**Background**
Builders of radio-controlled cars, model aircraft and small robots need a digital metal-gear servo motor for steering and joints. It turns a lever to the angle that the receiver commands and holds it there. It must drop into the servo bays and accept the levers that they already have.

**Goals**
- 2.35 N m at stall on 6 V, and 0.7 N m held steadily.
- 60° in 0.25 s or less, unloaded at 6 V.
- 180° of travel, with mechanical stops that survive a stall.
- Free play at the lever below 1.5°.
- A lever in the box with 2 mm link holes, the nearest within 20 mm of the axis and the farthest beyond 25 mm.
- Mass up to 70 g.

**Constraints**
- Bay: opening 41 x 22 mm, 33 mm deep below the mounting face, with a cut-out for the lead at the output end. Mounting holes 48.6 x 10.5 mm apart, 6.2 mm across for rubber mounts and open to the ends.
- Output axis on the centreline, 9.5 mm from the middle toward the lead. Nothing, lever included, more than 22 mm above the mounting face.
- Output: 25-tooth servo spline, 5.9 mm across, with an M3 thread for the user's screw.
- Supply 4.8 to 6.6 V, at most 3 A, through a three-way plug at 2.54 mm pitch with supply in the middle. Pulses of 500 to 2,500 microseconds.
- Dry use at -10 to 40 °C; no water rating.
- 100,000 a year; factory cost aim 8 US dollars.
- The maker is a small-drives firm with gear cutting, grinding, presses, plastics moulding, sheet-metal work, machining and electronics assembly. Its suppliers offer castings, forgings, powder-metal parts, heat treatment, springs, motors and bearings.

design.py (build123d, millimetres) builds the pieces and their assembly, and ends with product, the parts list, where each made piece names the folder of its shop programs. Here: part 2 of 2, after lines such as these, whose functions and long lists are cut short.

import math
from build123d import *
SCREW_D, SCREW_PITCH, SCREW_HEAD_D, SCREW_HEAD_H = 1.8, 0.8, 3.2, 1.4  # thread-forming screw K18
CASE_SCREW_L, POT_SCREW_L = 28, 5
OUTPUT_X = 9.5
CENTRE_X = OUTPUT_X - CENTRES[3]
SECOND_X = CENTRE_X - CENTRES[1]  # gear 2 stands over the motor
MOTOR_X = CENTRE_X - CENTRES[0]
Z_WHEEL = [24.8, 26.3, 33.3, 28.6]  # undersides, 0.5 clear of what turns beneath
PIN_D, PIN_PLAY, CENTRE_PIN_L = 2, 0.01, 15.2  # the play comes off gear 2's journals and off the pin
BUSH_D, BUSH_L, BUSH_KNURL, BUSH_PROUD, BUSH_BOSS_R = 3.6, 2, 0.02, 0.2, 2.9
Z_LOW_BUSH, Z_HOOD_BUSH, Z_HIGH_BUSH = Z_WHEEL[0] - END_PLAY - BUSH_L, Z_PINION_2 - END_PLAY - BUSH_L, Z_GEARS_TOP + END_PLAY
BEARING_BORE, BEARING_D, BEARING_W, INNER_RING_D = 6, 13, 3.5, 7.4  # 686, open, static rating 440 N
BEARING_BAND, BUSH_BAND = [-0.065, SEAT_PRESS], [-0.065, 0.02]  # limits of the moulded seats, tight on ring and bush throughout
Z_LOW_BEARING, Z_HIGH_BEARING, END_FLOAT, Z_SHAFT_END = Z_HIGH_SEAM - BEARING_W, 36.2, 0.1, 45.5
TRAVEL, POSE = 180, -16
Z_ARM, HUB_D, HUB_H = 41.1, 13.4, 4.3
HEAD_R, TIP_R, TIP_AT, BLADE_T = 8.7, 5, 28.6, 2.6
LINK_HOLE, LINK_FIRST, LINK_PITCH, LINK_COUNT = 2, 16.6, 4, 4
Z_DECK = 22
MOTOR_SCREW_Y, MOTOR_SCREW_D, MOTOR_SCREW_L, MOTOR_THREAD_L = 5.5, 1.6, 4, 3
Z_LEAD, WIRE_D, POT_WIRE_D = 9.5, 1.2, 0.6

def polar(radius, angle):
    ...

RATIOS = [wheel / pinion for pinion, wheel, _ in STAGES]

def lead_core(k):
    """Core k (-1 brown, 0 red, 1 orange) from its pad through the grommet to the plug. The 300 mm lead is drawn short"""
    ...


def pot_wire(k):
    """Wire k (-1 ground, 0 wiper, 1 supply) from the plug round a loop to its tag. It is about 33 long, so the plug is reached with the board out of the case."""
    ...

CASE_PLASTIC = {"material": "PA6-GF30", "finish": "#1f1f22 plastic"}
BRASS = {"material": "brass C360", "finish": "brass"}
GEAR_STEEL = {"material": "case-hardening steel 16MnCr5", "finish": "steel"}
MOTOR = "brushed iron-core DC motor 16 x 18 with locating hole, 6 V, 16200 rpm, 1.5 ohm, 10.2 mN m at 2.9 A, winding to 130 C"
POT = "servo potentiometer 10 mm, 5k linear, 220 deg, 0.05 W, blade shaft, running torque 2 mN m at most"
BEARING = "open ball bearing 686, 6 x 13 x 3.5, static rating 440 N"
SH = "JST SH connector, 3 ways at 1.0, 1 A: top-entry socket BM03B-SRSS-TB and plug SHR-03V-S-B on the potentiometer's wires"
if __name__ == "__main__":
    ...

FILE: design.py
    PLUG = "JR servo plug on its three-core lead, 3 sockets at 2.54, 6 V 3 A"
    UPWARD, DOWNWARD = [0, 0, 1], [0, 0, -1]
    outer_hole = polar(LINK_FIRST + (LINK_COUNT - 1) * LINK_PITCH, math.radians(POSE - 90))

    def hinge(name, x, z):
        return {"name": name, "type": "hinge", "on": "frame", "moves": name, "at": [x, 0, z], "axis": UPWARD}

    def put(*copies, way=UPWARD, travel=20):
        return {"put": list(copies), "from": way, "travel": travel}

    def gear_seats(z_bearing, z_centre, z_second):
        bushes = [{"at": [x, 0, z + BUSH_L / 2], "size": BUSH_BAND} for x, z in ((CENTRE_X, z_centre), (SECOND_X, z_second))]
        return {"features": [{"at": [OUTPUT_X, 0, z_bearing + BEARING_W / 2], "size": BEARING_BAND}, *bushes]}

    def forming_screw(length):
        return {"bought": f"thread-forming pan head screw K18 x {length} for plastics, nickel plated", "material": "steel", "finish": "nickel",
                "threads": [{"male": True, "d": SCREW_D, "pitch": -SCREW_PITCH, "from": [0, 0, -max(length - 10, 0)], "to": [0, 0, -length]}]}

    product = {
        "name": "Digital metal-gear servo",
        "yearly": 100000,
        "part_of": "radio-controlled model or robot",
        "pieces": {
            "Middle case": {"folder": "middle_case", **CASE_PLASTIC},
            "Top cover": {"folder": "top_cover", **CASE_PLASTIC},
            "Bottom cover": {"folder": "bottom_cover", **CASE_PLASTIC},
            "Arm": {"folder": "arm", "material": "PA6-GF30", "finish": "#323237 plastic"},
            "Label": {"folder": "label", "material": "PET", "finish": "white plastic"},
            "Grommet": {"folder": "grommet", "material": "rubber NBR", "finish": "black rubber"},
            "Output gear": {"folder": "output_gear", **GEAR_STEEL},
            "Third pinion": {"folder": "third_pinion", **GEAR_STEEL},
            "Third wheel": {"folder": "third_wheel", **GEAR_STEEL},
            "Second pinion": {"folder": "second_pinion", **GEAR_STEEL},
            "Second wheel": {"folder": "second_wheel", "material": "alloy steel 42CrMo4", "finish": "steel"},
            "First pinion": {"folder": "first_pinion", **GEAR_STEEL},
            "First wheel": {"folder": "first_wheel", **BRASS},
            "Motor pinion": {"folder": "motor_pinion", **BRASS},
            "Pin bush": {"folder": "pin_bush", **BRASS},
            "Potentiometer key": {"folder": "pot_key", "material": "acetal (POM)", "finish": "white plastic", "flexible": True},
            "Board": {"folder": "board", "material": "FR4", "finish": "green"},
            "Centre pin": {"bought": f"hardened ground pin {PIN_D - PIN_PLAY} x {CENTRE_PIN_L}, h5, 100Cr6, 60 HRC", "material": "hardened steel", "finish": "steel"},
            "Bearing inner ring": {"bought": BEARING, "material": "steel", "finish": "steel", "grams": 0.5},
            "Bearing outer ring": {"bought": BEARING, "material": "steel", "finish": "steel", "grams": 1.4},
            "Motor can": {"bought": MOTOR, "material": "steel", "finish": "zinc steel", "grams": 12,
                          "threads": [{"male": False, "d": MOTOR_SCREW_D, "pitch": 0.35, "from": [0, s * MOTOR_SCREW_Y, 0], "to": [0, s * MOTOR_SCREW_Y, -MOTOR_THREAD_L]} for s in (-1, 1)]},
            "Motor rotor": {"bought": MOTOR, "material": "steel", "finish": "steel", "grams": 6},
            "Potentiometer body": {"bought": POT, "material": "PBT", "finish": "black plastic", "grams": 1},
            "Potentiometer shaft": {"bought": POT, "material": "brass", "finish": "brass", "grams": 0.4},
            "Potentiometer socket": {"bought": SH, "material": "PA6", "finish": "white plastic", "grams": 0.07},
            "Potentiometer plug": {"bought": SH, "material": "PBT", "finish": "white plastic", "grams": 0.04},
            "Case screw": forming_screw(CASE_SCREW_L),
            "Potentiometer screw": forming_screw(POT_SCREW_L),
            "Motor screw": {"bought": f"ISO7045 M1.6x{MOTOR_SCREW_L} with locking patch"},
            "Plug housing": {"bought": PLUG, "material": "PA6", "finish": "black plastic", "grams": 0.2},
            "Plug contact": {"bought": PLUG, "material": "brass", "finish": "gold", "grams": 0.08},
        },
        "bodies": {
            "frame": ["Middle case-1"],
            "output": ["Output gear-1", "Arm-1", "Bearing inner ring-1", "Bearing inner ring-2", "Potentiometer key-1", "Potentiometer shaft-1"],
            "third gear": ["Third pinion-1", "Third wheel-1"],
            "second gear": ["Second pinion-1", "Second wheel-1"],
            "first gear": ["First pinion-1", "First wheel-1"],
            "rotor": ["Motor rotor-1", "Motor pinion-1"],
        },
        "joins": [
            ["Arm-1", "Output gear-1", "press"],  # pushed on the spline by hand; the user's M3 x 6 screw holds it in service
            ["Bearing outer ring-1", "Middle case-1", "press"],
            ["Bearing outer ring-2", "Top cover-1", "press"],
            ["Potentiometer key-1", "Output gear-1", "press"],
            ["Potentiometer key-1", "Potentiometer shaft-1", "clamp"],
            ["Third pinion-1", "Third wheel-1", "press"],
            ["Second pinion-1", "Second wheel-1", "press"],
            ["First pinion-1", "First wheel-1", "press"],
            ["Motor pinion-1", "Motor rotor-1", "press"],
            ["Pin bush-1", "Middle case-1", "press"],
            ["Pin bush-2", "Middle case-1", "press"],
            ["Pin bush-3", "Top cover-1", "press"],
            ["Pin bush-4", "Top cover-1", "press"],
            ["Potentiometer socket-1", "Board-1", "solder"],
            ["Board-1", "Motor can-1", "solder"],
            ["Label-1", "Top cover-1", "glue"],
        ],
        "tolerances": {"Middle case": gear_seats(Z_LOW_BEARING, Z_LOW_BUSH, Z_HOOD_BUSH), "Top cover": gear_seats(Z_HIGH_BEARING, Z_HIGH_BUSH, Z_HIGH_BUSH)},
        "joints": [
            # the controller's travel; the stop lug meets the cover about 5 degrees beyond each end
            {**hinge("output", OUTPUT_X, Z_HIGH_BEARING), "range": [-TRAVEL / 2 - POSE, TRAVEL / 2 - POSE]},
            hinge("third gear", CENTRE_X, Z_WHEEL[2]),
            hinge("second gear", SECOND_X, Z_WHEEL[2]),
            hinge("first gear", CENTRE_X, Z_WHEEL[0]),
            hinge("rotor", MOTOR_X, Z_DECK),
        ],
        "couples": [
            {"follows": "third gear", "drive": "output", "ratio": -RATIOS[3], "between": ["Third pinion-1", "Output gear-1"]},
            {"follows": "second gear", "drive": "third gear", "ratio": -RATIOS[2], "between": ["Second pinion-1", "Third wheel-1"]},
            {"follows": "first gear", "drive": "second gear", "ratio": -RATIOS[1], "between": ["First pinion-1", "Second wheel-1"]},
            {"follows": "rotor", "drive": "first gear", "ratio": -RATIOS[0], "between": ["Motor pinion-1", "First wheel-1"]},
        ],
        # The board limits the motor to 2.9 A, which takes 5.2 V at the plug: 10.2 mN m x 323 x 0.72 = 2.37 N m. 16200 rpm / 323 = 0.2 s for 60 degrees.
        # At the rated torque the motor draws 0.86 A and turns 1.1 W into heat: about 115 C in the winding. It bears a stall for seconds only.
        # Flank pressure at stall and at rated torque, MPa: stages 4 and 3, hardened, 1960 and 1070 at most; stage 2, on 30 HRC, 1130 and 620.
        "drives": [{"joint": "output", "by": ["Motor can-1", "Motor rotor-1"], "rated": 0.7, "peak": 2.35, "speed": 300, "brake": False}],
        "tools": [{"on": "Arm-1", "at": [OUTPUT_X + outer_hole[0], outer_hole[1], Z_ARM + HUB_H + BLADE_T], "payload_kg": 2.5}],
        # Rails: 4.8 to 6.6 V, 3 A from the receiver by the plug and the red and brown cores to J1; 3.3 V, 10 mA from U2.
        # Motor: bridge Q1 to Q4 with gate drivers U3 and U4 (drive and brake, with dead time; 2.9 A limit by the shunt R3 and U5), its tags soldered in at M1.
        # Pulse input: orange core, J1 to U1. Motor temperature: thermistor R4 beside the can, to U1's converter.
        # U1 takes its position loop, watchdog and stall and heat cut-off as firmware through TP1; no firmware is part of this design
        # Potentiometer: three wires, plugged into J2 (3.3 V, wiper to U1's converter, ground). There is no holding brake or stop button.
        "cables": [
            *[{"d": WIRE_D, "finish": f"{colour} plastic", "through": lead_core(k)} for k, colour in ((-1, "#5c3432"), (0, "#d8231c"), (1, "#f2a01e"))],
            *[{"d": POT_WIRE_D, "finish": f"{colour} plastic", "through": pot_wire(k)} for k, colour in ((-1, "green"), (0, "yellow"), (1, "red"))],
        ],
        "order": [
            {"put": ["Middle case-1"]},
            put("Pin bush-1", "Pin bush-2"),
            put("Bearing inner ring-1", "Bearing outer ring-1"),  # pushed by its outer ring
            {"group": "gear 1", "steps": [{"put": ["First wheel-1"]}, put("First pinion-1")]},
            {"put": ["@gear 1"], "path": [[0, 0, 0.2], [2, 0, 0], [0, 0, 20]]},
            put("Centre pin-1"),
            put("Potentiometer body-1", "Potentiometer shaft-1", way=DOWNWARD, travel=30),
            put("Potentiometer screw-1", way=DOWNWARD),
            {"group": "motor", "steps": [{"put": ["Motor can-1", "Motor rotor-1"]}, put("Motor pinion-1")]},
            put("@motor", way=DOWNWARD, travel=25),
            put("Motor screw-1", "Motor screw-2"),
            put("Grommet-1", way=DOWNWARD),  # already on the lead, which goes in with it
            {"group": "board", "steps": [{"put": ["Board-1"]}, put("Potentiometer socket-1", "Potentiometer plug-1")]},  # the lead is soldered to it on the bench
            put("@board", way=DOWNWARD),  # laid on the four ribs, then soldered to the motor's tags from the open side
            {"group": "gear 2", "steps": [{"put": ["Second wheel-1"]}, put("Second pinion-1")]},
            put("@gear 2"),
            {"group": "output gear", "steps": [{"put": ["Output gear-1"]}, put("Potentiometer key-1", way=DOWNWARD)]},
            put("@output gear"),
            {"group": "gear 3", "steps": [{"put": ["Third pinion-1"]}, put("Third wheel-1")]},
            put("@gear 3"),  # then teeth and pins are greased; the grease isn't drawn
            {"group": "cover", "steps": [{"put": ["Top cover-1"]}, put("Pin bush-3", "Pin bush-4", way=DOWNWARD),
                                         put("Bearing inner ring-2", "Bearing outer ring-2", way=DOWNWARD)]},  # pushed by its outer ring
            put("@cover", travel=25),
            put("Bottom cover-1", way=DOWNWARD),
            put("Case screw-1", "Case screw-2", "Case screw-3", "Case screw-4", way=DOWNWARD, travel=32),
            put("Label-1"),
            put("Arm-1"),
            put("Plug housing-1", "Plug contact-1", "Plug contact-2", "Plug contact-3"),  # really on the lead from the start
        ],
        "show": [{"move": {"output": angle - POSE}, "seconds": seconds} for angle, seconds in ((-TRAVEL / 2, 1), (TRAVEL / 2, 2), (0, 1), (45, 0.8), (POSE, 1.2))],
        "spec": {
            "grams": 60,
            "volts": 6,
            "loads": [{"joint": "output", "newton_metres": 2.35}],
        },
    }
